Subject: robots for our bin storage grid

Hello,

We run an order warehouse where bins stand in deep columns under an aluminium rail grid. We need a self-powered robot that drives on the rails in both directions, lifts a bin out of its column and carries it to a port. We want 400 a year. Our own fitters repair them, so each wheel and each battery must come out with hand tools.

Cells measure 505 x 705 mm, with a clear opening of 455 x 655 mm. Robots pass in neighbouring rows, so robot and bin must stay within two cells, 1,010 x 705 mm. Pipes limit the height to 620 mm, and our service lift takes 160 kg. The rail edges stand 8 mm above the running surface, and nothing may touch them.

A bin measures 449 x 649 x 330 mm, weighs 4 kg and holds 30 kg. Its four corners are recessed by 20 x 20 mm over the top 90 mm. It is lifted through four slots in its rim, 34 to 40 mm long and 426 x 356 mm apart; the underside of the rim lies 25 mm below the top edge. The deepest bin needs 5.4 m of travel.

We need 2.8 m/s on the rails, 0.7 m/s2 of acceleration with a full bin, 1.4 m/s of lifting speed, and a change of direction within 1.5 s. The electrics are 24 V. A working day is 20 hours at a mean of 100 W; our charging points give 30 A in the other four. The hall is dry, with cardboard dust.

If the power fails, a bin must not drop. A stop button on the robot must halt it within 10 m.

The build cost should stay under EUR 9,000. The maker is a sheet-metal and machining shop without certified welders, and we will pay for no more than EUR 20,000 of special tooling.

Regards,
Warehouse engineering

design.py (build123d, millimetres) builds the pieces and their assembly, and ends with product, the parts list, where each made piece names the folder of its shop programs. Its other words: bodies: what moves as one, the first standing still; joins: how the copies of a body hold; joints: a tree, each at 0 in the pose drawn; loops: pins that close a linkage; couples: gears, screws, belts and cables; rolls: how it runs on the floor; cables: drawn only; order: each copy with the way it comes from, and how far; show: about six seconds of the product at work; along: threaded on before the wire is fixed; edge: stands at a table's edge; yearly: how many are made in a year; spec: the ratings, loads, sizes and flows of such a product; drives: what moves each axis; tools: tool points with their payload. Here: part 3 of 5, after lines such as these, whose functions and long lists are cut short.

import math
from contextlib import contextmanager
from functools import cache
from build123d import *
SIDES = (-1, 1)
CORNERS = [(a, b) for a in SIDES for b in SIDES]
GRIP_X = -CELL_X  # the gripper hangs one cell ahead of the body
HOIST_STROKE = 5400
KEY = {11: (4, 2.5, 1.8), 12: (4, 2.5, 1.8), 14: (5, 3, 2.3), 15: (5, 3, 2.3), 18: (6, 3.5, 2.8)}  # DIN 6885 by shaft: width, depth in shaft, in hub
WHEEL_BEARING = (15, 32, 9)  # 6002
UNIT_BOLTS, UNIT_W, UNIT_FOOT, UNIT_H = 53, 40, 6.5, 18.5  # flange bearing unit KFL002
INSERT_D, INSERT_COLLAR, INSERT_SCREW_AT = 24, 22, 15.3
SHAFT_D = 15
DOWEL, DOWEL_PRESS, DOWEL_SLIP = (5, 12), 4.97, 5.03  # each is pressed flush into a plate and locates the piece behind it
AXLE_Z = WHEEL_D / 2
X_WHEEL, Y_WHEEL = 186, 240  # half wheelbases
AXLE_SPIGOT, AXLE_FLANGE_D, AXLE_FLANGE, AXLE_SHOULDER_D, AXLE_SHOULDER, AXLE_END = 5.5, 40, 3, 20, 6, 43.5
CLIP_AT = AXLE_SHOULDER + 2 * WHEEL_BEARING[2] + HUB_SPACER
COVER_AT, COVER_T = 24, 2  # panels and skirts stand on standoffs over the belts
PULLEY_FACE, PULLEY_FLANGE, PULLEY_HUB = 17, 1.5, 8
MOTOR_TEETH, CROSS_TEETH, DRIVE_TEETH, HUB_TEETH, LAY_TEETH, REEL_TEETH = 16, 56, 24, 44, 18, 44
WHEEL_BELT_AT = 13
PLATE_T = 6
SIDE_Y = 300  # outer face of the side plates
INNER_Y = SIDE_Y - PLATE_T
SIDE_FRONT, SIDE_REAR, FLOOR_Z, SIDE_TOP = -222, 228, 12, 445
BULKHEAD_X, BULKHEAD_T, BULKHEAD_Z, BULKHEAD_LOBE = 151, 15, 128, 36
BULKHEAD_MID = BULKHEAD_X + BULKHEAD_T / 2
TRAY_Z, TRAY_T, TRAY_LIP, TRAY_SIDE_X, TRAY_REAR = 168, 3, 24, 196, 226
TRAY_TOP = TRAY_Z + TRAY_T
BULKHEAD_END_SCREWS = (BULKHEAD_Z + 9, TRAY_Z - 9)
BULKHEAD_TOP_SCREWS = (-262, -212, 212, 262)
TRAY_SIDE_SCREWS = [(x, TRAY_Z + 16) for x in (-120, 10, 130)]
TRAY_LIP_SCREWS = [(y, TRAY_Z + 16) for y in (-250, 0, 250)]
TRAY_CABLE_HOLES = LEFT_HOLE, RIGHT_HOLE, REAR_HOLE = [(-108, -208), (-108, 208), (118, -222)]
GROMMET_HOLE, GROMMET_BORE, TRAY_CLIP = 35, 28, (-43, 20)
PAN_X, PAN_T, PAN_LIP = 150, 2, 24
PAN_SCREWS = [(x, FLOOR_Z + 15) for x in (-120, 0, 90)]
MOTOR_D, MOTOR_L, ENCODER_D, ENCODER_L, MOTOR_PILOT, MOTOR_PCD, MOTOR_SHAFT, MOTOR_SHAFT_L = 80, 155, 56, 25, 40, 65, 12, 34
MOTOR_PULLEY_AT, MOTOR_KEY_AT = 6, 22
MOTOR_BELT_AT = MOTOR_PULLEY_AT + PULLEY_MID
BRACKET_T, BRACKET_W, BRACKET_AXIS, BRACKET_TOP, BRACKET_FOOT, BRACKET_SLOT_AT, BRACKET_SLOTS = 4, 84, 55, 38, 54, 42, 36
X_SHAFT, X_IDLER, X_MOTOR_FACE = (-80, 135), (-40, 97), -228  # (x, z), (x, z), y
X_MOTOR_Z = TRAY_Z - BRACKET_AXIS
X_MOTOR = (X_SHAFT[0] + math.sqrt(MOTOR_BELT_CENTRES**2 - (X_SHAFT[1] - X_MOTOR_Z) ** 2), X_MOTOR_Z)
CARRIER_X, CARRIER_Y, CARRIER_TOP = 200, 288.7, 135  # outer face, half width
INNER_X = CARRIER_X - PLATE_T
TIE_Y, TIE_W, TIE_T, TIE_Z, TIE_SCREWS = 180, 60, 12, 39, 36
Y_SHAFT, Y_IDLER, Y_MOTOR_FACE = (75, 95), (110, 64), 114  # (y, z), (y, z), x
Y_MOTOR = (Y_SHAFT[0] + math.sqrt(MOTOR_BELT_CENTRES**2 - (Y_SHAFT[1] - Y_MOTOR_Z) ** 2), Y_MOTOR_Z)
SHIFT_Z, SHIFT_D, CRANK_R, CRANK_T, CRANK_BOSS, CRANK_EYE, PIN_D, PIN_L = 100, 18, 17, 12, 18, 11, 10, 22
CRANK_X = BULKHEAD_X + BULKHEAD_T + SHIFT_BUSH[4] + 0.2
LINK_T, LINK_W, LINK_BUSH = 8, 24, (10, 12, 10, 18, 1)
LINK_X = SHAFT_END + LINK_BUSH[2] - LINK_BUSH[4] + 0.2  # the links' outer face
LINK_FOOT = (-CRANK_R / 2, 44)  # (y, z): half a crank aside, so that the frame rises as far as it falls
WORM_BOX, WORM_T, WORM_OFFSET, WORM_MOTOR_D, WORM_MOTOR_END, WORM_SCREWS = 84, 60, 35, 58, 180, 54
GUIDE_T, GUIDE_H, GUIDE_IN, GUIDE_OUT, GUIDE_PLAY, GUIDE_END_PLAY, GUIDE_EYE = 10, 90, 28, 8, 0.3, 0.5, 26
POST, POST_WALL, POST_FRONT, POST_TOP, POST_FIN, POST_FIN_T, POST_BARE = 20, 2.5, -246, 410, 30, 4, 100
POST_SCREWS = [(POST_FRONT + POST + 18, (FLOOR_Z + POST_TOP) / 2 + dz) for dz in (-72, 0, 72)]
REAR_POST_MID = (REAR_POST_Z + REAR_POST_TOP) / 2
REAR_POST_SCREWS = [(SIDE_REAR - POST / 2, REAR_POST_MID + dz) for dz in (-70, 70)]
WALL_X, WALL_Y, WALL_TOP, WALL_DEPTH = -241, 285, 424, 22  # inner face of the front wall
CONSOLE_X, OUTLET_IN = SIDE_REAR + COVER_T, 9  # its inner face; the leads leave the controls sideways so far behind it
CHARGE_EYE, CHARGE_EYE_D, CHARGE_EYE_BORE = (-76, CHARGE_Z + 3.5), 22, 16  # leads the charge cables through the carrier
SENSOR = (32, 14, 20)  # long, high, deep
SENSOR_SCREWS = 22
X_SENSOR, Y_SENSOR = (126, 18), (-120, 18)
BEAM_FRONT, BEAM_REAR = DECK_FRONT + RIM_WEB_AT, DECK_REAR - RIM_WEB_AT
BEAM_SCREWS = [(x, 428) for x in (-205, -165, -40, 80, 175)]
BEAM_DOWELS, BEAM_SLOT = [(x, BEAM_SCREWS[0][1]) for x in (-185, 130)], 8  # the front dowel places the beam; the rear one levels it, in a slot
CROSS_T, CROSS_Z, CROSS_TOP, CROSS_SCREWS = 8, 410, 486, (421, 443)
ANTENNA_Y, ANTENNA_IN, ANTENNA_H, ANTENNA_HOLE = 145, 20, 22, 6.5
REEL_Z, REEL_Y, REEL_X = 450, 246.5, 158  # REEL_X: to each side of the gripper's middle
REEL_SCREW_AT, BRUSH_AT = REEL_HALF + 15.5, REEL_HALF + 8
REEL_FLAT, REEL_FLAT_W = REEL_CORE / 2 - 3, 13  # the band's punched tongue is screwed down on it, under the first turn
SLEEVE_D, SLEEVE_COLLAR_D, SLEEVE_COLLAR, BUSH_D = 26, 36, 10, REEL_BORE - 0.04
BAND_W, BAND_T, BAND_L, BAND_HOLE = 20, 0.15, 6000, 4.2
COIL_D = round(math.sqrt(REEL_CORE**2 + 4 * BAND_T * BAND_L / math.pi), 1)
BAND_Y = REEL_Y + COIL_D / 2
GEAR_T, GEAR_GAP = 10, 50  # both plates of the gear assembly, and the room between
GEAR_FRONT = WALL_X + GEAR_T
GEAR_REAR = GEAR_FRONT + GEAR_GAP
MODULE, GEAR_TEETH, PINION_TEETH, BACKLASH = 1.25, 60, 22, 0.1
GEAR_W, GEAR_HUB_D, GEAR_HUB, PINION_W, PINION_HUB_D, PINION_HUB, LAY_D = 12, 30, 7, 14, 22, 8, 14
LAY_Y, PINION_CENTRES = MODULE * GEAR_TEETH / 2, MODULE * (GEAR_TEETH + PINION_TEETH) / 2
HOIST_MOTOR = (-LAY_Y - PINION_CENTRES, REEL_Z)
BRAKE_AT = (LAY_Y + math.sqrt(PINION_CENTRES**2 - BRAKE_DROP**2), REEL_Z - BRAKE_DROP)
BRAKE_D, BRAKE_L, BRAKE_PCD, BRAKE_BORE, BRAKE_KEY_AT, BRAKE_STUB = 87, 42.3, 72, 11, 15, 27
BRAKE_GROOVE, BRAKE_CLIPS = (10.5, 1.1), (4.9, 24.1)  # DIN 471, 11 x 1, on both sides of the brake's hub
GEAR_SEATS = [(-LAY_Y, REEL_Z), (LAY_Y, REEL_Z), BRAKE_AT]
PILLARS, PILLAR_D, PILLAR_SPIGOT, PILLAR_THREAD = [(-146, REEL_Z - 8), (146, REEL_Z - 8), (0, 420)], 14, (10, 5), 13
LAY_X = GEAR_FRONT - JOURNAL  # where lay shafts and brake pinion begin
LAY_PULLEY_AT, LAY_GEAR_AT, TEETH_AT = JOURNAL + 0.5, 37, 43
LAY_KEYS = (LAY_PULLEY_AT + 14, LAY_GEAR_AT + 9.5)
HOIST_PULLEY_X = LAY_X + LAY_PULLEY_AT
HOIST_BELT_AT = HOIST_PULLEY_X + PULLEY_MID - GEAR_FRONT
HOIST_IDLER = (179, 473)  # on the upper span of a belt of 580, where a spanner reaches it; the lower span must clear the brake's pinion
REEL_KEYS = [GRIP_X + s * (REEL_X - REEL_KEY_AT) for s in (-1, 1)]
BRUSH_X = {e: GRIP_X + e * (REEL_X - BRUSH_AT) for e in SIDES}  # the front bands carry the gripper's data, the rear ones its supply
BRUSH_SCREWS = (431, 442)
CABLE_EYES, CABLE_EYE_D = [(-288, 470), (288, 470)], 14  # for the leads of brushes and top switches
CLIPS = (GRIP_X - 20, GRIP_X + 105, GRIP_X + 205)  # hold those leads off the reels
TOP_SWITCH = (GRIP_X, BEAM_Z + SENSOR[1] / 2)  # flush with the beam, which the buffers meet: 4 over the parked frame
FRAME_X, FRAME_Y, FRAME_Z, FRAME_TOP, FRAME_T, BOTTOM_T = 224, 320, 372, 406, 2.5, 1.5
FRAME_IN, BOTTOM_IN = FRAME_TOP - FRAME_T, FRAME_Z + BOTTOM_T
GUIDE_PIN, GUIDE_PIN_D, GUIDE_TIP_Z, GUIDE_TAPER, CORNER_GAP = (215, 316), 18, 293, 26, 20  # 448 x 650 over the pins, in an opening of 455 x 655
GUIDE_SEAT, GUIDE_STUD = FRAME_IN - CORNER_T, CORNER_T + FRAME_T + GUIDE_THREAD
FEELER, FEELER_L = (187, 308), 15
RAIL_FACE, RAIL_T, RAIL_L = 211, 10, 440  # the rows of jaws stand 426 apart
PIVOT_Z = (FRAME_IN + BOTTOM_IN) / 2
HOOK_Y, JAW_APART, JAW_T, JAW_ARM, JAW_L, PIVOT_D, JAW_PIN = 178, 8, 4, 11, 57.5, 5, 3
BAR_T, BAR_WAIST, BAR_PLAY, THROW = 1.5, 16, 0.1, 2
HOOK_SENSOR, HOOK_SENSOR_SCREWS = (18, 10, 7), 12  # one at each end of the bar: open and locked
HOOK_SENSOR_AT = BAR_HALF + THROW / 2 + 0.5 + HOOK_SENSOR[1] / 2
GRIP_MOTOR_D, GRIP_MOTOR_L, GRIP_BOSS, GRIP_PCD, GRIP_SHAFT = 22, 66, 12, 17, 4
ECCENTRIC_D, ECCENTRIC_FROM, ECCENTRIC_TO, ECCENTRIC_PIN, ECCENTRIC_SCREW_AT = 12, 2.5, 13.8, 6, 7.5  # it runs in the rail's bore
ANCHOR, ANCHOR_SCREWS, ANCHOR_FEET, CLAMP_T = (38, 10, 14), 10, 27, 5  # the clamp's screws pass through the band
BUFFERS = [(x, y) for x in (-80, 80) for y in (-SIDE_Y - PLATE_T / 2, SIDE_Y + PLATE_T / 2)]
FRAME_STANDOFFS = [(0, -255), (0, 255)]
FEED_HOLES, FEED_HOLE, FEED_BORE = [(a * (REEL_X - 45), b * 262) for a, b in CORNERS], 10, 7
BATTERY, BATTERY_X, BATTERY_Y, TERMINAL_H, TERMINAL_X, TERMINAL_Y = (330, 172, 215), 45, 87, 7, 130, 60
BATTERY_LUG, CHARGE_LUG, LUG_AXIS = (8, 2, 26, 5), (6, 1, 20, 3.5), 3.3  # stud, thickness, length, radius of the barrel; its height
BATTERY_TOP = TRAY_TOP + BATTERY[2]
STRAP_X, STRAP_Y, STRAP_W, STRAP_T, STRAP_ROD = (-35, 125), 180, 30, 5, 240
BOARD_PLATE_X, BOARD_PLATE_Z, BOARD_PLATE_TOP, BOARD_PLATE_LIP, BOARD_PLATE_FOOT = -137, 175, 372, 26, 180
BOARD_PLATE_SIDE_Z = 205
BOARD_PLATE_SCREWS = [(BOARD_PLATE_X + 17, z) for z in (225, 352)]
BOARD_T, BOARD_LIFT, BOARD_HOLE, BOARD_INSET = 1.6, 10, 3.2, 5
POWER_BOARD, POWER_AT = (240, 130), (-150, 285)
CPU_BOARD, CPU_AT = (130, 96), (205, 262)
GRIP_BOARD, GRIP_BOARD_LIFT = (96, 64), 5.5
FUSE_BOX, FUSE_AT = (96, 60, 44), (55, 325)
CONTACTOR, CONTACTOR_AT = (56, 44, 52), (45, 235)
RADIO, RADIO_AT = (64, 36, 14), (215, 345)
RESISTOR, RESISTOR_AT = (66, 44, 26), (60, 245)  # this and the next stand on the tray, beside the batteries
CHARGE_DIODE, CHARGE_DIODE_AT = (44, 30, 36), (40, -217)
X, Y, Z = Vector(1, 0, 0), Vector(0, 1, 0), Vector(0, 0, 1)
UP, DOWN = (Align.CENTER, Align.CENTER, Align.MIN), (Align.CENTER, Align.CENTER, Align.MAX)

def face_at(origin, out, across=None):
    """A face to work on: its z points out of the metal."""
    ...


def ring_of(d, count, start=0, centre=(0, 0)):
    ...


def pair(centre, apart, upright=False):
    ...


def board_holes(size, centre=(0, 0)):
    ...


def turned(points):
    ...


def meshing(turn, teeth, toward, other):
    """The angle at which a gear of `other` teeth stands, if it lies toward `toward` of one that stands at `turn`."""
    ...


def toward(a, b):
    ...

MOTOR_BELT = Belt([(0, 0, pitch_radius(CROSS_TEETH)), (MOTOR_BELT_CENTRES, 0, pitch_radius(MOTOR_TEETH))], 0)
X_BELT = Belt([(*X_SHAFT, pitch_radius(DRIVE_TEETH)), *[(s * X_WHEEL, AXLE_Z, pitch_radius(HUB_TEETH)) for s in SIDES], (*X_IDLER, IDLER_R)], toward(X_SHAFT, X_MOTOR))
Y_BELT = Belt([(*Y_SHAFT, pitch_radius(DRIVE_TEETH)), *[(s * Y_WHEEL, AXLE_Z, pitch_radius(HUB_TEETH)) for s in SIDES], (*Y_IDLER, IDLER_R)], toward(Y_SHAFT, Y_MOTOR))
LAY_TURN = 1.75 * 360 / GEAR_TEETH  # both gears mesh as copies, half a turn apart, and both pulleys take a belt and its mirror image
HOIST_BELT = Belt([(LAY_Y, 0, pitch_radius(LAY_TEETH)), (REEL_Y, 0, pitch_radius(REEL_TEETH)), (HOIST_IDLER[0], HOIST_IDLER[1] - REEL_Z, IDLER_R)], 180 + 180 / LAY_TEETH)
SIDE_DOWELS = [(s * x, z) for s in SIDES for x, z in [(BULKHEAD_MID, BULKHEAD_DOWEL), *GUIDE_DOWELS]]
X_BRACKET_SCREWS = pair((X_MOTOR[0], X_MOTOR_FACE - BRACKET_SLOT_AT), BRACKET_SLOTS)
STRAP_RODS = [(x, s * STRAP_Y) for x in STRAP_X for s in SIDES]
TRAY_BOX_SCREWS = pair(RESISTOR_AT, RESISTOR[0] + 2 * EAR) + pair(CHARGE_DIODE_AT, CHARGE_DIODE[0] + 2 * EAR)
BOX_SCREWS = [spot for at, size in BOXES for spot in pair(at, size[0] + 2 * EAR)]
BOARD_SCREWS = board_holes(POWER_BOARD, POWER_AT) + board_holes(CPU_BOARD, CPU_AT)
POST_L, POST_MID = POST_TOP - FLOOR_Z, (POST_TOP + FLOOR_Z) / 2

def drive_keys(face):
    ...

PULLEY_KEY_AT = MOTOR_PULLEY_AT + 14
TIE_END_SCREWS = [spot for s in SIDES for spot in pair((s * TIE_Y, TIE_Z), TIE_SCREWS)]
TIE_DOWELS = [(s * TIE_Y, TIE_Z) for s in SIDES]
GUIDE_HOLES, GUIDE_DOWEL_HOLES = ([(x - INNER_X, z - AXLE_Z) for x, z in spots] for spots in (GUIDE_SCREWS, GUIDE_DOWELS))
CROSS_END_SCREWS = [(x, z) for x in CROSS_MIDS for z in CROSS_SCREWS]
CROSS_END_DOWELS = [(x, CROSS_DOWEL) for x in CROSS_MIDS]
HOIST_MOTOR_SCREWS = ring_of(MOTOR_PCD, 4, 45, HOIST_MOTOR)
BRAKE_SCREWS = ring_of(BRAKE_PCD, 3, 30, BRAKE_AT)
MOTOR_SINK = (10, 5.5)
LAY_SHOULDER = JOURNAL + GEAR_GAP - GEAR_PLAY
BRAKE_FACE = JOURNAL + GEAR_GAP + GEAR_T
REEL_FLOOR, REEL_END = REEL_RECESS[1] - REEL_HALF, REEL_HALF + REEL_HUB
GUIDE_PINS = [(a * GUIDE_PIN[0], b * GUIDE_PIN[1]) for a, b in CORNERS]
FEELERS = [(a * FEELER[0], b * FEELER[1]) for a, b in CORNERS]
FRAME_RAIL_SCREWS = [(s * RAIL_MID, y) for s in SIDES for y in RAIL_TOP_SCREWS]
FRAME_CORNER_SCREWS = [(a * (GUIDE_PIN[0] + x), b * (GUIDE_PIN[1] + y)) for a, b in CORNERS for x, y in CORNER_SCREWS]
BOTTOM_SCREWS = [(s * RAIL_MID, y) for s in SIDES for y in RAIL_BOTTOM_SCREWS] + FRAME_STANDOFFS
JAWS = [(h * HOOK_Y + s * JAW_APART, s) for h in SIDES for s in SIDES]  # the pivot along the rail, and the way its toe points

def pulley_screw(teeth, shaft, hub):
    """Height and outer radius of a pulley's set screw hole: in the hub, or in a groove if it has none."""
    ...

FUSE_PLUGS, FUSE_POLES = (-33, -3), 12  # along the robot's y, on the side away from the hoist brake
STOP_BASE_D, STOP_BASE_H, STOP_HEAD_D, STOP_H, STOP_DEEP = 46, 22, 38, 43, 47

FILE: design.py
def make_stop_base():
    r = STOP_BASE_D / 2
    with BuildPart() as base:
        turned([(0, -14), (11, -14), (11, 0), (r, 0), (r, 5), (r - 3, 10), (r - 4, STOP_BASE_H), (0, STOP_BASE_H)])
    return base.part


def make_stop_head():
    r = STOP_HEAD_D / 2
    with BuildPart() as head:
        turned([(0, STOP_BASE_H), (r - 4, STOP_BASE_H), (r - 4, STOP_BASE_H + 4), (r, STOP_BASE_H + 4), (r, STOP_H), (0, STOP_H)])
        fillet(head.edges().group_by(Axis.Z)[-1], 9)
    return head.part


def make_stop_contacts():
    with BuildPart() as contacts:
        with Locations((0, 0, -14)):
            Box(22, 38, STOP_DEEP - 14, align=DOWN)
    return contacts.part


def make_antenna():
    with BuildPart() as antenna:
        turned([(0, -14), (3, -14), (3, 0), (6, 0), (6, 5), (2.5, 9), (2.5, ANTENNA_H - 7), (3.5, ANTENNA_H - 6), (3.5, ANTENNA_H - 1), (2.5, ANTENNA_H), (0, ANTENNA_H)])
    return antenna.part


def make_toggle_switch():
    with BuildPart() as switch:
        Box(8, 13, OUTLET_IN + 2, align=DOWN)
        turned([(0, 0), (3, 0), (3, 8.5), (1.1, 8.5), (1.5, 17.5), (0.8, 18.5), (0, 18.5)])
    return switch.part


CONTROL_THREAD = COVER_T + OUTLET_IN - 2


def angled_outlet(d):
    """The moulded end behind a control's thread."""
    return [(0, -CONTROL_THREAD - 4), (d / 2 - 1, -CONTROL_THREAD - 4), (d / 2 - 1, -CONTROL_THREAD), (d / 2, -CONTROL_THREAD)]


def make_lamp():
    with BuildPart() as lamp:
        turned([*angled_outlet(8), (4, 0), (9, 0), (9, 7), (0, 7)])
        fillet(lamp.edges().group_by(Axis.Z)[-1], 5)
    return lamp.part


def make_service_socket():
    with BuildPart() as socket:
        turned([*angled_outlet(12), (6, 0), (12, 0), (12, 2), (8, 3), (8, 11), (5, 11), (5, 3), (0, 3)])
    return socket.part


FEELER_BODY = 20


def make_feeler():
    tip = -BOTTOM_T - FEELER_L
    with BuildPart() as feeler:
        turned([(0, tip), (2, tip), (3, tip + 1), (3, -7), (4, -7), (4, 0), (6, 0), (6, FEELER_BODY), (0, FEELER_BODY)])
    return feeler.part


# ---- Where each copy stands, what it moves with, and the step that puts it there
PLACES, BODIES, JOINS, JOINTS, COUPLES, LOOPS, ORDER, FASTENERS = {}, {"frame": []}, [], [], [], [], [], {}
BENCHES = [ORDER]


def seat(origin, out, across=None):
    return Location(face_at(origin, out, across))


def lifted(place, z, turn=0, x=0, y=0):
    return place * Location((x, y, z), (0, 0, turn))


def flipped(place, z=0, x=0, y=0):
    return place * Location((x, y, z), (180, 0, 0))


def out_of(place):
    return Plane(place).z_dir


def listed(vector):
    return [round(v, 4) + 0 for v in vector]


def copy(piece, place, body="frame"):
    PLACES.setdefault(piece, []).append(place)
    BODIES.setdefault(body, []).append(name := f"{piece}-{len(PLACES[piece])}")
    return name


def place_of(name):
    piece, _, number = name.rpartition("-")
    return PLACES[piece][int(number) - 1]


def put(names, way=None, travel=None, **how):
    """A step of the assembly; without a way, the copies come along their own z."""
    first = names if isinstance(names, str) else names[0]
    step = {"put": [names] if isinstance(names, str) else list(names), **how}
    if travel:
        step.update({"from": listed(way if way is not None else out_of(place_of(first))), "travel": travel})
    BENCHES[-1].append(step)
    return names


@contextmanager
def aside(name, way=None, travel=None, **how):
    """What is built on a bench and then goes in as one."""
    BENCHES.append([])
    yield
    ORDER.append({"group": name, "steps": BENCHES.pop()})
    put("@" + name, way, travel, **how)


def join(a, b, how):
    JOINS.append([a, b, how])
    return a


STANDARDS = {"Cap screw": "ISO4762", "Button screw": "ISO7380", "Countersunk screw": "ISO10642", "Lid screw": "ISO10642", "Set screw": "ISO4026"}
# Locked, like all set screws: axles, drives, bearing units, carrier guides, wheels, band ends and gripper
LOCKED = [("Cap screw", 8, 16), ("Cap screw", 6, 16), ("Cap screw", 6, 14), ("Cap screw", 5, 16), ("Countersunk screw", 5, 20), ("Button screw", 4, 6), ("Button screw", 4, 10), ("Button screw", 4, 16)]


def screws(kind, d, length, places, body="frame", brought=None, sunk=2):
    """Screws that lie in a well are first brought into it from aside."""
    piece = f"{kind} M{d}x{length}" + ", thread lock" * (kind == "Set screw" or (kind, d, length) in LOCKED)
    FASTENERS[piece] = {"bought": f"{STANDARDS[kind]} M{d}x{length}"}
    names = [copy(piece, place, body) for place in places]
    return put(names, path=[listed(30 * out_of(places[0])), listed(brought)]) if brought else put(names, travel=length + sunk)


def set_screw(place, height, bears_at, body, d=4, length=5, **how):
    """From the +y side of a hub onto its shaft."""
    return screws("Set screw", d, length, [place * seat((0, bears_at + length, height), Y)], body, **how)


def key(shaft, length, place, middle, body, round_ends=True):
    width, depth, _ = KEY[shaft]
    piece = f"Key {width}x{width}x{length}"
    FASTENERS[piece] = {"bought": f"feather key {width} x {width} x {length}, DIN 6885 form {'A' if round_ends else 'B'}", "material": "steel C45", "finish": "bright steel"}
    return put(copy(piece, lifted(place, middle, x=shaft / 2 - depth), body), Plane(place).x_dir, 8)


def pressed(piece, places, into, body="frame", travel=15, way=None):
    return put([join(copy(piece, place, body), into, "press") for place in places], way, travel)


def dowels(places, into, body="frame"):
    """Pressed in from these faces until they are flush."""
    pressed("Dowel", [lifted(place, -DOWEL[1]) for place in places], into, body)


def hinge(name, on, place, **more):
    JOINTS.append({"name": name, "type": "hinge", "on": on, "moves": name, "at": listed(place.position), "axis": listed(more.pop("axis", out_of(place))), **more})
    return name


def bearing(piece, place, inner_body, outer_body, way=None):
    return put([copy(piece + " inner ring", place, inner_body), copy(piece + " outer ring", place, outer_body)], way if way is not None else out_of(place), 45)


def bearing_unit(place, turning, body, travel):
    """A flange unit, slid over a shaft's end."""
    put([copy("Bearing unit housing", place, body), copy("Bearing unit insert", place, turning)], -out_of(place), travel)
    set_screw(place, INSERT_SCREW_AT, SHAFT_D / 2, turning)


def unit_screws(place, body="frame"):
    screws("Cap screw", 6, 14, [lifted(place, UNIT_FOOT, x=s * UNIT_BOLTS / 2) for s in SIDES], body)


PULLEYS = {"Motor pulley": (MOTOR_TEETH, MOTOR_SHAFT, PULLEY_HUB), "Cross shaft pulley": (CROSS_TEETH, SHAFT_D, PULLEY_HUB), "Drive pulley": (DRIVE_TEETH, SHAFT_D, 0),
           "Lay pulley": (LAY_TEETH, LAY_D, PULLEY_HUB), "Reel pulley": (REEL_TEETH, SHAFT_D, PULLEY_HUB, False)}


def pulley(piece, place, body, way, travel, **how):
    name = put(copy(piece, place, body), way, travel)
    set_screw(place, pulley_screw(*PULLEYS[piece][:3])[0], PULLEYS[piece][1] / 2, body, sunk=8, **how)
    return name


def belted(follows, drive, driven, driving, belt, **how):
    COUPLES.append({"follows": follows, "drive": drive, "between": [driven, driving], "belt": belt, **how})


def on_side(s, spot, out=0, turn=0):
    """On the outer face of a side plate; turn is an angle in (x, z)."""
    return seat((spot[0], s * (SIDE_Y + out), spot[1]), s * Y, (math.cos(math.radians(turn)), 0, math.sin(math.radians(turn))))


def on_end(s, spot, out=0, turn=0):
    """On the outer face of a wheel carrier; turn is an angle in (y, z)."""
    return across(s * (CARRIER_X + out), s, spot, turn)


def across(x, s, spot, turn=0):
    return seat((x, *spot), s * X, (0, math.cos(math.radians(turn)), math.sin(math.radians(turn))))


def side_sheet(y):
    """A plate drawn in (x, z), from y toward the viewer."""
    return seat((0, y, 0), -Y, X)


def cross_sheet(x, s=1):
    """A plate drawn in (y, z), from x along s."""
    return seat((x, 0, 0), s * X, s * Y)


def travel_motor(name, place, turn, body, bracket):
    """Motor and pulley on their bracket; turn is the angle of the shaft in the motor's coordinates."""
    put(copy("Motor bracket", bracket, body))
    shaft = lifted(place, 0, turn)
    put([copy("Servo motor", place, body), copy("Servo motor shaft", shaft, hinge(name, body, place, axis=X if body != "frame" else Y))], -out_of(place), 45)
    screws("Cap screw", 5, 12, [lifted(place, BRACKET_T, x=x, y=y) for x, y in ring_of(MOTOR_PCD, 4, 45)], body)
    key(MOTOR_SHAFT, 20, shaft, MOTOR_KEY_AT, name)
    return pulley("Motor pulley", lifted(shaft, MOTOR_PULLEY_AT), name, out_of(place), 35)


def stub_axles(places, body):
    for place in places:
        put(copy("Stub axle", place, body), travel=10)
        put(copy("Axle washer", flipped(place, -PLATE_T), body), travel=20)
        screws("Cap screw", 8, 16, [flipped(place, -PLATE_T - 2)], body)


def idler(name, place, body, axis, piece="Idler", plate=PLATE_T):
    put([copy(piece + " stud", place, body), roller := copy(piece + " roller", place, hinge(name, body, place, axis=axis))], travel=plate + 14)
    put(copy("Lock nut M8", flipped(place, -plate), body), travel=14)
    ROLLERS[name] = roller


def wheel_hub(name, place, body):
    hinge(name, body, place, axis=Y if body == "frame" else X)
    with aside(name + " hub", out_of(place), 50):
        hub = put(copy("Wheel hub", place, name))
        join(bearing("Wheel bearing", lifted(place, AXLE_SHOULDER), body, name)[1], hub, "press")
        put(copy("Hub spacer", lifted(place, AXLE_SHOULDER + WHEEL_BEARING[2]), name), travel=35)
        join(bearing("Wheel bearing", lifted(place, CLIP_AT - WHEEL_BEARING[2]), body, name)[1], hub, "press")
    put(copy("Circlip", lifted(place, CLIP_AT + 0.05), body), travel=8)
    WHEELS[name] = place
    return hub


def sensor(piece, place, body="frame"):
    put(copy(piece, place, body), travel=10)
    screws("Cap screw", 3, 25, [lifted(place, SENSOR[2], x=s * SENSOR_SCREWS / 2) for s in SIDES], body)


WHEELS, ROLLERS, YF = {}, {}, "Y frame"
X_TURN, Y_TURN = toward(X_SHAFT, X_MOTOR), toward(Y_SHAFT, Y_MOTOR)
MOTOR_TURN = MOTOR_BELT.groove(1)
SIDE_NAME, END_NAME = {-1: "left", 1: "right"}, {-1: "front", 1: "rear"}


def side_frame(s):
    plate = put(copy("Side plate", side_sheet(SIDE_Y if s > 0 else -INNER_Y)))
    dowels([on_side(s, spot) for spot in SIDE_DOWELS], plate)
    stub_axles([on_side(s, (e * X_WHEEL, AXLE_Z)) for e in SIDES], "frame")
    idler("X idler " + SIDE_NAME[s], on_side(s, X_IDLER), "frame", Y)
    for e in SIDES:
        place = seat((e * INNER_X, s * INNER_Y, AXLE_Z), -s * Y, e * X)
        put(copy("Carrier guide", place), travel=20)
        screws("Cap screw", 5, 16, [lifted(place, GUIDE_T, x=x, y=y) for x, y in GUIDE_HOLES])


def side_screws(s):
    screws("Button screw", 5, 12, [on_side(s, spot) for spot in PAN_SCREWS])
    screws("Cap screw", 6, 20, [on_side(s, (e * BULKHEAD_MID, z)) for e in SIDES for z in BULKHEAD_END_SCREWS])


def build_y_frame():
    JOINTS.append({"name": "Y frame", "type": "slide", "on": "frame", "moves": YF, "at": [0, 0, AXLE_Z], "axis": [0, 0, 1], "range": [-CRANK_R - 0.5, CRANK_R + 0.5]})  # the cranks end its travel, near their dead centres
    dowels([on_end(-1, spot) for spot in TIE_DOWELS], put(copy("Wheel carrier", cross_sheet(-CARRIER_X), YF)), YF)
    put([copy("Tie bar", Location((0, s * TIE_Y, TIE_Z)), YF) for s in SIDES], X, 20)
    screws("Button screw", 6, 20, [on_end(-1, spot) for spot in TIE_END_SCREWS], YF)
    shaft, units = across(0, 1, Y_SHAFT, Y_TURN), {e: across(e * INNER_X, -e, Y_SHAFT, 90) for e in SIDES}
    hinge("Y shaft", YF, shaft)
    with aside("Y shaft", X, 40):
        put(copy("Y shaft", shaft, "Y shaft"))
        key(SHAFT_D, 16, shaft, Y_MOTOR_FACE + PULLEY_KEY_AT, "Y shaft")
        large = pulley("Cross shaft pulley", lifted(shaft, Y_MOTOR_FACE + MOTOR_PULLEY_AT), "Y shaft", X, 110)
        for e in SIDES:
            bearing_unit(units[e], "Y shaft", YF, 55)
    unit_screws(units[-1], YF)
    face = across(Y_MOTOR_FACE, 1, Y_MOTOR)
    with aside("Y motor", Z, 120):
        small = travel_motor("Y motor", lifted(face, 0, 180), Y_TURN + MOTOR_TURN - 180, YF, face)
    screws("Cap screw", 6, 16, [Location((Y_MOTOR_FACE + BRACKET_SLOT_AT, y, TIE_Z + TIE_T / 2 + BRACKET_T)) for y, _ in pair((TIE_Y, 0), TIE_SCREWS)], YF)
    belted("Y motor", "Y shaft", small, large, put(copy("Motor belt", lifted(shaft, Y_MOTOR_FACE + MOTOR_BELT_AT), YF), in_place="wound"))
    with aside("rear carrier", X, 40):
        carrier = put(copy("Wheel carrier", cross_sheet(INNER_X), YF))
        dowels([on_end(1, spot) for spot in TIE_DOWELS], carrier, YF)
        put(join(copy("Charge grommet", on_end(1, CHARGE_EYE, -PLATE_T), YF), carrier, "snap"), travel=15)
    screws("Button screw", 6, 20, [on_end(1, spot) for spot in TIE_END_SCREWS], YF)
    unit_screws(units[1], YF)
    stub_axles([on_end(e, (s * Y_WHEEL, AXLE_Z)) for e, s in CORNERS], YF)
    for e in SIDES:
        idler("Y idler " + END_NAME[e], on_end(e, Y_IDLER), YF, X)
    return shaft


def build_track_shift():
    shaft, name = across(0, 1, (0, SHIFT_Z)), "track shift"
    hinge(name, "frame", shaft, range=[-90, 90])
    front = put(copy("Bulkhead", cross_sheet(-BULKHEAD_X - BULKHEAD_T)))
    pressed("Shift bush", [across(-BULKHEAD_X - BULKHEAD_T, -1, (0, SHIFT_Z))], front, travel=20)
    put([copy("Shift gear motor", lifted(shaft, -BULKHEAD_X)), copy("Shift gear motor output", lifted(shaft, -BULKHEAD_X), name)], X, 20)
    with aside("shift shaft", X, 100):
        put(copy("Shift shaft", shaft, name))
        key(SHIFT_D, 32, shaft, WORM_T / 2 - BULKHEAD_X, name)
    with aside("rear bulkhead", X, 40):
        rear = put(copy("Bulkhead", cross_sheet(BULKHEAD_X)))
        pressed("Shift bush", [across(BULKHEAD_X + BULKHEAD_T, 1, (0, SHIFT_Z))], rear, travel=20)
    # The shaft, in both bushes, centres the gear motor; only then are its screws tightened in their clearance holes
    screws("Cap screw", 6, 25, [across(-BULKHEAD_X - BULKHEAD_T, -1, (a * WORM_SCREWS / 2, SHIFT_Z + b * WORM_SCREWS / 2)) for a, b in CORNERS])
    top = (-CRANK_R, SHIFT_Z)
    for e in SIDES:
        key(SHIFT_D, CRANK_T, shaft, e * (CRANK_X + CRANK_T / 2), name, round_ends=False)
        place, link = across(e * CRANK_X, e, (0, SHIFT_Z)), END_NAME[e] + " link"
        with aside(END_NAME[e] + " crank", e * X, 15):
            crank = put(copy("Crank", place, name))
            pressed("Crank pin", [lifted(place, 0, x=-CRANK_R)], crank, name)  # down to the anvil
        screws("Set screw", 4, 5, [place * seat((SHIFT_D / 2 - KEY[SHIFT_D][1] + KEY[SHIFT_D][0] + 5, 0, CRANK_T / 2), X)], name)
        hinge(link, name, across(e * LINK_X, 1, top))
        with aside(link, e * X, 15):
            bar = put(copy("Shift link", across(e * (LINK_X - LINK_T), e, top, toward(top, LINK_FOOT)), link))
            pressed("Link bush", [across(e * LINK_X, e, spot) for spot in (top, LINK_FOOT)], bar, link)
        LOOPS.append({"between": [link, YF], "at": [e * LINK_X, *LINK_FOOT], "axis": [1, 0, 0]})

def build_wheel_set(axis, on, belt, belt_place, shaft, face, body, turn, spots):
    drive = axis + " shaft"
    for s in SIDES:
        where = (SIDE_NAME if axis == "X" else END_NAME)[s]
        key(SHAFT_D, 16, shaft, drive_keys(face)[s > 0], drive)
        driving = pulley("Drive pulley", on(s, belt.wheels[0][:2], WHEEL_BELT_AT - PULLEY_FACE / 2 - PULLEY_FLANGE, turn), drive, None, 25, brought=40 * s * X if axis == "Y" else None)
        names = [f"{axis} wheel {where} {(END_NAME if axis == 'X' else SIDE_NAME)[e]}" for e in SIDES]
        hubs = [wheel_hub(name, on(s, spot, 0, belt.groove(k)), body) for k, (name, spot) in enumerate(zip(names, spots), 1)]
        band = put(copy(axis + " wheel belt", belt_place(s * (face + WHEEL_BELT_AT)), body), in_place="wound")
        for name, hub in zip(names, hubs):
            belted(drive, name, driving, hub, band) if (s, name) == (-1, names[0]) else belted(name, drive, hub, driving, band)
        belted(roller := f"{axis} idler {where}", drive, ROLLERS[roller], driving, band, crossed=True)


def build_chassis():
    pan = put(copy("Base pan", Location((0, 0, FLOOR_Z))))
    for s in SIDES:
        pressed("Clinch nut M5", [flipped(on_side(s, spot), -PLATE_T - PAN_T) for spot in PAN_SCREWS], pan)
    with aside("right side", Y, 30):
        side_frame(1)
    with aside("Y frame", Z, 160):
        y_shaft = build_y_frame()
    with aside("track shift", path=[listed(-8 * Y), listed(160 * Z)]):
        build_track_shift()
    for e in SIDES:
        put(copy("Link pin, thread lock", on_end(e, LINK_FOOT), YF), travel=25)
    shaft, units = on_side(1, X_SHAFT, -SIDE_Y, X_TURN), {s: flipped(on_side(s, X_SHAFT, turn=180 * (s < 0)), -PLATE_T) for s in SIDES}
    hinge("X shaft", "frame", shaft)
    with aside("X shaft", path=[listed(-32 * Y), listed(120 * Z)]):
        put(copy("X shaft", shaft, "X shaft"))
        key(SHAFT_D, 16, shaft, X_MOTOR_FACE - PULLEY_KEY_AT, "X shaft")
        large = pulley("Cross shaft pulley", flipped(shaft, X_MOTOR_FACE - MOTOR_PULLEY_AT), "X shaft", -Y, 100)
        bearing_unit(units[1], "X shaft", "frame", 55)
    unit_screws(units[1])
    with aside("battery tray", Z, 400):
        tray = put(copy("Battery tray", Location((0, 0, TRAY_Z))))
        pressed("Clinch nut M6", [Location((*spot, TRAY_TOP)) for spot in X_BRACKET_SCREWS], tray)
        pressed("Clinch nut M6", [seat((*spot, TRAY_Z), -Z) for spot in STRAP_RODS], tray)
        pressed("Clinch nut M4", [across(WALL_X + TRAY_T, 1, spot) for spot in TRAY_LIP_SCREWS], tray)
        pressed("Clinch nut M4", [seat((*spot, TRAY_Z), -Z) for spot in TRAY_BOX_SCREWS], tray)
        put([copy("Braking resistor", Location((*RESISTOR_AT, TRAY_TOP))), copy("Charge diode", Location((*CHARGE_DIODE_AT, TRAY_TOP)))], travel=20)
        screws("Button screw", 4, 8, [Location((*spot, TRAY_TOP + 3)) for spot in TRAY_BOX_SCREWS])
        put([join(copy("Tray grommet", Location((*spot, TRAY_Z))), tray, "snap") for spot in TRAY_CABLE_HOLES], Z, 15)
        put(join(copy("Cable clip", seat((*TRAY_CLIP, TRAY_Z), -Z, Y)), tray, "glue"), travel=10)
        face = seat((X_MOTOR[0], X_MOTOR_FACE, X_MOTOR_Z), -Y, X)
        with aside("X motor", -Z, 30):
            small = travel_motor("X motor", face, X_TURN + MOTOR_TURN, "frame", lifted(face, 0, 180))
        screws("Cap screw", 6, 12, [seat((*spot, TRAY_Z - BRACKET_T), -Z) for spot in X_BRACKET_SCREWS])
    screws("Cap screw", 6, 16, [Location((e * BULKHEAD_MID, y, TRAY_TOP)) for e in SIDES for y in BULKHEAD_TOP_SCREWS])
    belted("X motor", "X shaft", small, large, put(copy("Motor belt", flipped(shaft, X_MOTOR_FACE - MOTOR_BELT_AT)), in_place="wound"))
    with aside("left side", -Y, 50):
        side_frame(-1)
        put([copy("Bearing unit housing", units[-1]), copy("Bearing unit insert", units[-1], "X shaft")], travel=10)
        unit_screws(units[-1])
    set_screw(units[-1], INSERT_SCREW_AT, SHAFT_D / 2, "X shaft", sunk=30)
    for s in SIDES:
        side_screws(s)
    for s in SIDES:
        screws("Button screw", 5, 8, [flipped(on_side(s, spot), -PLATE_T - TRAY_T) for spot in TRAY_SIDE_SCREWS])
    build_wheel_set("X", on_side, X_BELT, side_sheet, shaft, SIDE_Y, "frame", X_TURN, [(e * X_WHEEL, AXLE_Z) for e in SIDES])
    build_wheel_set("Y", on_end, Y_BELT, cross_sheet, y_shaft, CARRIER_X, YF, Y_TURN, [(s * Y_WHEEL, AXLE_Z) for s in SIDES])
    for s in SIDES:
        sensor("Track sensor", seat((X_SENSOR[0], s * SIDE_Y, X_SENSOR[1]), s * Y, -s * X))
    for e in SIDES:
        sensor("Track sensor", seat((e * CARRIER_X, *Y_SENSOR), e * X, e * Y), YF)


def board_place(at):
    return seat((BOARD_PLATE_X - BOARD_LIFT, *at), -X, -Y)


def box_place(at):
    return seat((BOARD_PLATE_X, *at), -X, -Y)


TERMINALS = [Vector(BATTERY_X + a * TERMINAL_X, b * (BATTERY_Y + TERMINAL_Y), BATTERY_TOP + TERMINAL_H) for a, b in CORNERS]
BATTERY_LANES = [FUSE_AT[0] + FUSE_PLUGS[b > 0] - a * b * FUSE_POLES / 2 for a, b in CORNERS]  # the y of each terminal's lead


def battery_pads(piece, x, way, on):
    put([join(copy(piece, across(x, way, (s * BATTERY_Y, BOARD_PLATE_SIDE_Z - 15))), on, "glue") for s in SIDES], travel=10)


def build_electrics():
    with aside("board plate", Z, 300):
        plate = put(copy("Board plate", cross_sheet(BOARD_PLATE_X)))
        pressed("Board standoff", [across(BOARD_PLATE_X + COVER_T, -1, spot) for spot in BOARD_SCREWS], plate, way=X)
        pressed("Clinch nut M4", [across(BOARD_PLATE_X + COVER_T, 1, spot) for spot in BOX_SCREWS], plate)
        battery_pads("Battery pad", BOARD_PLATE_X + COVER_T, 1, plate)
        put([copy("Power board", board_place(POWER_AT)), copy("CPU board", board_place(CPU_AT))], travel=20)
        screws("Cap screw", 3, 8, [lifted(board_place(spot), BOARD_T) for spot in BOARD_SCREWS])
        put([copy("Fuse box", box_place(FUSE_AT)), copy("Main contactor", box_place(CONTACTOR_AT)), copy("Radio", box_place(RADIO_AT))], travel=20)
        screws("Button screw", 4, 8, [lifted(box_place(spot), 3) for spot in BOX_SCREWS])
    for s in SIDES:
        screws("Button screw", 5, 8, [flipped(on_side(s, spot), -PLATE_T - COVER_T) for spot in BOARD_PLATE_SCREWS])


def build_batteries():
    """They slide in through the open rear, under the hoist, as when they are changed."""
    for s in SIDES:
        put(copy("Battery", Location((BATTERY_X, s * BATTERY_Y, TRAY_TOP), (0, 0, 180 * (s < 0)))), X, 380)
    put([copy("Strap rod", Location((*spot, TRAY_Z - 6 + STRAP_ROD))) for spot in STRAP_RODS], Z, 20)
    front, rear = (copy("Battery strap", Location((x, 0, BATTERY_TOP))) for x in STRAP_X)
    put(front, path=[listed(17 * Z), listed(110 * X), listed(110 * Z)])
    put(rear, Z, 120)
    put([copy("Lock nut M6", Location((*spot, BATTERY_TOP + STRAP_T))) for spot in STRAP_RODS], Z, 15)
    put([join(copy("Cable clip", Location((x, y, BATTERY_TOP + STRAP_T))), strap, "glue") for x, strap in zip(STRAP_X, (front, rear)) for y in BATTERY_LANES[2:]], travel=8)
    lugs = [seat(terminal, Z, -math.copysign(1, terminal.Y) * Y) for terminal in TERMINALS]
    put([copy("Battery lug", lug) for lug in lugs], Z, 5)
    screws("Cap screw", 8, 12, [lifted(lug, BATTERY_LUG[1]) for lug in lugs])
    put([join(copy("Terminal boot", lifted(lug, -TERMINAL_H)), f"Battery-{1 + (lug.position.Y > 0)}", "clamp") for lug in lugs], Z, 20)  # pushed on: the rubber grips the post


def geared(follows, drive, ratio, driven, driving):
    COUPLES.append({"follows": follows, "drive": drive, "ratio": ratio, "between": [driven, driving]})


def build_gear_assembly():
    """Both lay shafts between the hoist cross plate and the gear plate, brake and motor behind the gear plate. The teeth lie open to inspection and run on a bonded dry lubricant."""
    front = put(copy("Hoist cross plate", cross_sheet(WALL_X)))
    put([copy("Pillar", across(GEAR_FRONT, 1, spot)) for spot in PILLARS], X, 10)
    screws("Cap screw", 6, 16, [across(WALL_X, -1, spot) for spot in PILLARS])
    turns = {-1: LAY_TURN, 1: 180 + LAY_TURN}
    lays = [(s, SIDE_NAME[s] + " lay shaft", across(LAY_X, 1, (s * LAY_Y, REEL_Z), turns[s])) for s in SIDES]
    shafts, gears, pulleys, belts = {}, {}, {}, {}
    for s, name, place in lays:
        hinge(name, "frame", place, axis=-s * X)
        with aside(name, X, 30):
            shafts[s] = put(copy("Lay shaft", place, name))
            for middle in LAY_KEYS:
                key(LAY_D, 16, place, middle, name)
            pulleys[s] = pulley("Lay pulley", lifted(place, LAY_PULLEY_AT), name, -X, 40)
            join(bearing("Gear bearing", place, name, "frame", -X)[0], shafts[s], "press")
        belts[s] = put(copy("Hoist belt", across(GEAR_FRONT + HOIST_BELT_AT, s, (0, REEL_Z), 180 * (s < 0))), in_place="wound")  # before the gears close its way
    for s, name, place in lays:
        gears[s] = put(copy("Hoist gear", lifted(place, LAY_GEAR_AT), name), X, 35)
        set_screw(place, LAY_GEAR_AT + GEAR_HUB / 2, LAY_D / 2, name)
        join(bearing("Gear bearing", lifted(place, LAY_SHOULDER), name, "frame", X)[0], shafts[s], "press")
    brake = across(LAY_X, 1, BRAKE_AT, meshing(turns[1], GEAR_TEETH, toward(GEAR_SEATS[1], BRAKE_AT), PINION_TEETH))
    hinge("hoist brake", "frame", brake)
    with aside("brake pinion", X, 30):
        stopper = put(copy("Brake pinion", brake, "hoist brake"))
        for z, way in ((0, -X), (LAY_SHOULDER, X)):
            join(bearing("Gear bearing", lifted(brake, z), "hoist brake", "frame", way)[0], stopper, "press")
    face = across(GEAR_REAR + GEAR_T, -1, HOIST_MOTOR)
    shaft = across(GEAR_REAR + GEAR_T, -1, HOIST_MOTOR, meshing(turns[-1], GEAR_TEETH, 180, PINION_TEETH))
    with aside("gear plate", X, 50):
        put(copy("Gear plate", cross_sheet(GEAR_REAR)))
        put([copy("Hoist motor", face), copy("Hoist motor shaft", shaft, hinge("hoist motor", "frame", shaft, axis=X))], X, 45)
        screws("Cap screw", 5, 12, [across(GEAR_REAR + MOTOR_SINK[1], -1, spot) for spot in HOIST_MOTOR_SCREWS])
        key(MOTOR_SHAFT, 20, shaft, MOTOR_KEY_AT, "hoist motor")
        pinion = put(copy("Motor pinion", lifted(shaft, GEAR_T + 1), "hoist motor"), -X, 30)
        set_screw(shaft, GEAR_T + 1 + PINION_W + PINION_HUB / 2, MOTOR_SHAFT / 2, "hoist motor")
    screws("Cap screw", 6, 16, [across(GEAR_REAR + GEAR_T, 1, spot) for spot in PILLARS])
    inner, outer = (copy("Brake circlip", lifted(brake, BRAKE_FACE + z + 0.05), "hoist brake") for z in BRAKE_CLIPS)
    put(inner, X, 25)
    key(BRAKE_BORE, 16, brake, BRAKE_FACE + BRAKE_KEY_AT, "hoist brake")
    put([copy("Hoist brake", across(GEAR_REAR + GEAR_T, 1, BRAKE_AT)), copy("Hoist brake disc", lifted(brake, BRAKE_FACE), "hoist brake")], X, 40)
    put(outer, X, 25)
    screws("Cap screw", 4, 50, [across(GEAR_REAR + GEAR_T + BRAKE_L, 1, spot) for spot in BRAKE_SCREWS])
    geared("left lay shaft", "right lay shaft", 1, gears[-1], gears[1])
    geared("hoist motor", "left lay shaft", -GEAR_TEETH / PINION_TEETH, pinion, gears[-1])
    geared("hoist brake", "right lay shaft", GEAR_TEETH / PINION_TEETH, stopper, gears[1])
    return pulleys, belts


HOIST_TURNS = HOIST_STROKE / (math.pi * COIL_D)
REEL_SCREW = "Set screw M5x6, thread lock"


def build_deck():
    beams = {}
    for s in SIDES:
        put(copy("Front post", Location((0, s * SIDE_Y, POST_MID), (180 * (s < 0), 0, 0))), s * Y, 30)
        screws("Cap screw", 6, 10, [on_side(s, spot, POST_FIN_T) for spot in POST_SCREWS])
        put(copy("Rear post", Location((SIDE_REAR - POST / 2, s * (INNER_Y - POST / 2), REAR_POST_MID), (180 * (s < 0), 0, 0))), -s * Y, 20)
        screws("Cap screw", 6, 20, [on_side(s, spot) for spot in REAR_POST_SCREWS])
        beams[s] = put(copy("Cantilever beam", side_sheet(SIDE_Y + PLATE_T if s > 0 else -SIDE_Y)), s * Y, 30)
        dowels([on_side(s, spot, PLATE_T) for spot in BEAM_DOWELS], beams[s])
        screws("Cap screw", 6, 12, [on_side(s, spot, PLATE_T) for spot in BEAM_SCREWS])
    with aside("gear assembly", Z, 100):
        lay_pulleys, belts = build_gear_assembly()
    for s in SIDES:
        name = SIDE_NAME[s] + " reel shaft"
        shaft = across(0, 1, (s * REEL_Y, REEL_Z), s * HOIST_BELT.groove(1))
        unit = across(WALL_X, -1, (s * REEL_Y, REEL_Z), 180)
        hinge(name, "frame", shaft, axis=-s * X, **({"range": [0, round(360 * HOIST_TURNS)]} if s > 0 else {}))
        with aside(name, path=[listed(-45 * X), listed(100 * Z)]):
            put(copy("Reel shaft", shaft, name))
            for e, middle in zip(SIDES, REEL_KEYS):
                key(SHAFT_D, 25, shaft, middle, name)
                place = lifted(shaft, GRIP_X + e * REEL_X) if e < 0 else flipped(shaft, GRIP_X + e * REEL_X)
                sleeve = put(copy("Reel sleeve", place, name), e * X, 200)
                set_screw(place, REEL_END + SLEEVE_COLLAR / 2, SHAFT_D / 2, name, length=8, sunk=4)
                put(join(copy("Reel bush", place, name), sleeve, "glue"), e * X, 200)
                put(copy("Reel", place, name), e * X, 200)
                put(copy(REEL_SCREW, place * seat((0, BUSH_D / 2 + 6, REEL_SCREW_AT), Y), name), travel=8)  # its cup bites into the bush, at 2 N m, once the gripper hangs level
                screws("Button screw", 4, 6, [place * seat((0, REEL_FLAT + BAND_T, 0), Y)], name)
                put(copy("Lifting band", place * Rot(0, 180 * (e != s), 0), name), in_place="wound")
            bearing_unit(unit, name, "frame", 65)
        unit_screws(unit)
        key(SHAFT_D, 16, shaft, HOIST_PULLEY_X + 14, name)
        large = pulley("Reel pulley", lifted(shaft, HOIST_PULLEY_X), name, X, 35)  # it has no flanges, and slides into the slack belt
        lay = SIDE_NAME[s] + " lay shaft"
        belted(lay, name, lay_pulleys[s], large, belts[s]) if s > 0 else belted(name, lay, large, lay_pulleys[s], belts[s])
        idler(roller := SIDE_NAME[s] + " hoist idler", across(GEAR_FRONT, 1, (s * HOIST_IDLER[0], HOIST_IDLER[1])), "frame", -s * X, "Hoist idler", GEAR_T)
        belted(roller, lay, ROLLERS[roller], lay_pulleys[s], belts[s], crossed=True)
    units = {s: across(BEAM_FRONT + CROSS_T, 1, (s * REEL_Y, REEL_Z)) for s in SIDES}
    with aside("front cross plate", -X, 40):
        put(copy("Front cross plate", cross_sheet(BEAM_FRONT)))
        for s in SIDES:
            put([copy("Bearing unit housing", units[s]), copy("Bearing unit insert", units[s], SIDE_NAME[s] + " reel shaft")], travel=10)
            unit_screws(units[s])
    put([copy("Rear cross plate", cross_sheet(BEAM_REAR - CROSS_T))], Z, 90)
    for s in SIDES:
        dowels([on_side(s, spot, PLATE_T) for spot in CROSS_END_DOWELS], beams[s])
        screws("Cap screw", 5, 16, [on_side(s, spot, PLATE_T) for spot in CROSS_END_SCREWS])
        set_screw(units[s], INSERT_SCREW_AT, SHAFT_D / 2, SIDE_NAME[s] + " reel shaft")
        for e, x in BRUSH_X.items():
            place = seat((x, s * SIDE_Y, REEL_Z), -s * Y, s * X)
            put([copy("Brush holder", place), copy("Carbon brush", place)], -e * X, 40)
            screws("Cap screw", 4, 12, [on_side(s, (x, z), PLATE_T) for z in BRUSH_SCREWS])
        sensor("Top switch", seat((TOP_SWITCH[0], s * SIDE_Y, TOP_SWITCH[1]), -s * Y, s * X))
        put([join(copy("Cable clip", seat((x, s * SIDE_Y, CABLE_EYES[0][1]), -s * Y)), beams[s], "glue") for x in CLIPS], travel=10)
    JOINTS.append({"name": "hoist", "type": "cord", "on": "frame", "moves": "gripper", "at": [GRIP_X + REEL_X, BAND_Y, REEL_Z], "axis": [0, 0, -1], "range": [0, HOIST_STROKE]})
    COUPLES.append({"follows": "hoist", "drive": "right reel shaft", "ratio": math.pi * COIL_D / 360, "drum": "Lifting band-4"})


GRIP_TURN = 90
JAW_SWING = round(math.degrees(math.asin(THROW / JAW_ARM)), 1)


def build_hooks(e):
    """One long side of the gripper: motor, eccentric, bar and two pairs of jaws on their rail."""
    rail, grip, bar = seat((GRIP_X + e * RAIL_FACE, 0, PIVOT_Z), e * X, e * Y), END_NAME[e] + " grip", END_NAME[e] + " hook bar"
    face, jaw_z = lifted(rail, -RAIL_T), 0.05
    put(copy("Hook rail", rail, "gripper"))
    hinge(grip, "gripper", face, axis=-e * X, range=[0, GRIP_TURN])
    with aside(grip + " motor", -e * X, 25):
        put([copy("Grip motor", face, "gripper"), copy("Grip motor shaft", face, grip)])
        put(copy("Eccentric", face, grip), travel=15)
        set_screw(face, ECCENTRIC_SCREW_AT, GRIP_SHAFT / 2 - 0.5, grip, 3, 4)
    screws("Cap screw", 2.5, 14, [lifted(rail, 0, x=x, y=y) for x, y in ring_of(GRIP_PCD, 4, 45)], "gripper")
    JOINTS.append({"name": bar, "type": "slide", "on": "gripper", "moves": bar, "at": listed(lifted(rail, JAW_T + 1).position), "axis": listed(e * Y), "range": [0, THROW]})
    LOOPS.append({"between": [bar, grip], "type": "slot", "at": listed(lifted(rail, JAW_T + 1, y=THROW).position), "axis": listed(e * X), "along": [0, 0, 1]})
    for k, (x, s) in enumerate(JAWS, 1):
        name, pin = f"{END_NAME[e]} jaw {k}", lifted(rail, jaw_z, x=x, y=-s * JAW_ARM)
        hinge(name, "gripper", lifted(rail, JAW_T / 2, x=x), axis=s * e * X, range=[0, JAW_SWING])
        with aside(name, e * X, 10):
            jaw = put(copy("Jaw", lifted(rail, jaw_z, x=x) if s > 0 else rail * Location((x, 0, jaw_z + JAW_T), (0, 180, 0)), name))
            pressed("Jaw pin", [pin], jaw, name, 8)  # down to the anvil
        LOOPS.append({"between": [bar, name], "type": "slot", "at": listed(lifted(pin, JAW_T + 0.9).position), "axis": listed(e * X), "along": [0, 0, 1]})
    put(copy("Hook bar", lifted(rail, JAW_T + 0.1), bar), travel=10)
    put([copy("Jaw shoulder screw, thread lock", lifted(rail, 0, x=x), "gripper") for x, _ in JAWS], travel=16)
    put([copy("Hook sensor", lifted(rail, 0, -90 * s, s * HOOK_SENSOR_AT), "gripper") for s in SIDES], travel=10)
    screws("Cap screw", 2.5, 14, [lifted(rail, HOOK_SENSOR[2], x=a * HOOK_SENSOR_AT, y=b * HOOK_SENSOR_SCREWS / 2) for a, b in CORNERS], "gripper")


def grip_point(x, y, z):
    return Vector(GRIP_X + x, y, z)


GRIP_BOARD_PLACE = seat(grip_point(0, 0, FRAME_IN - GRIP_BOARD_LIFT), -Z, X)


def build_gripper():
    g = "gripper"
    top = lambda spots: [Location(grip_point(*spot, FRAME_TOP)) for spot in spots]
    frame = put(copy("Gripper frame", flipped(top([(0, 0)])[0]), g))
    pressed("Gripper board standoff", [flipped(place) for place in top(board_holes(GRIP_BOARD))], frame, g, way=Z)
    put([join(copy("Feed grommet", flipped(place), g), frame, "snap") for place in top(FEED_HOLES)], Z, 10)
    for a, b in CORNERS:
        place = Location(grip_point(a * REEL_X, b * BAND_Y, FRAME_TOP), (0, 0, 180 * (b < 0)))
        put(copy("Band anchor", place, g), Z, 10)
        feet = pair((0, ANCHOR[1] / 2), ANCHOR_FEET)
        screws("Button screw", 4, 25, [lifted(place, ANCHOR[2], 0, *spot) for spot in feet], g)
        put([copy("Lock nut M4", flipped(place, -FRAME_T, *spot), g) for spot in feet], travel=12)
        band = place * seat((0, 0, ANCHOR[2] / 2), -Y)
        put(copy("Band end", band, g), travel=10)
        put(copy("Band clamp", lifted(band, BAND_T), g), travel=10)
        screws("Button screw", 4, 16, [flipped(band, -ANCHOR[1], s * ANCHOR_SCREWS / 2) for s in SIDES], g)
    put([copy("Corner plate", seat(grip_point(a * GUIDE_PIN[0], b * GUIDE_PIN[1], GUIDE_SEAT if a == b else FRAME_IN), a * b * Z, a * X), g) for a, b in CORNERS], -Z, 40)
    screws("Button screw", 4, 10, top(FRAME_CORNER_SCREWS), g)
    for e in SIDES:
        with aside(END_NAME[e] + " hooks", -Z, 50):
            build_hooks(e)
    screws("Button screw", 4, 10, top(FRAME_RAIL_SCREWS), g)
    put(copy("Gripper board", GRIP_BOARD_PLACE, g), travel=20)
    screws("Cap screw", 3, 8, [lifted(GRIP_BOARD_PLACE, BOARD_T, x=x, y=y) for x, y in board_holes(GRIP_BOARD)], g)
    put([copy("Gripper standoff", Location(grip_point(*spot, BOTTOM_IN)), g) for spot in FRAME_STANDOFFS], -Z, 40)
    screws("Button screw", 4, 10, top(FRAME_STANDOFFS), g)
    with aside("gripper cover", -Z, 60):
        put(copy("Gripper cover", Location(grip_point(0, 0, FRAME_Z)), g))
        put([copy("Feeler switch", Location(grip_point(*spot, BOTTOM_IN)), g) for spot in FEELERS], Z, 20)
        put([copy("Thin nut M8", seat(grip_point(*spot, FRAME_Z), -Z), g) for spot in FEELERS], travel=18)
    screws("Button screw", 4, 8, [seat(grip_point(*spot, FRAME_Z), -Z) for spot in BOTTOM_SCREWS], g)
    put([copy("Guide pin", Location(grip_point(*spot, GUIDE_SEAT)), g) for spot in GUIDE_PINS], -Z, 60)
    put([copy("Top guide", place, g) for place in top(GUIDE_PINS)], Z, 22)
    put([join(copy("Top buffer", flipped(place), g), frame, "glue") for place in top(BUFFERS)], Z, 10)
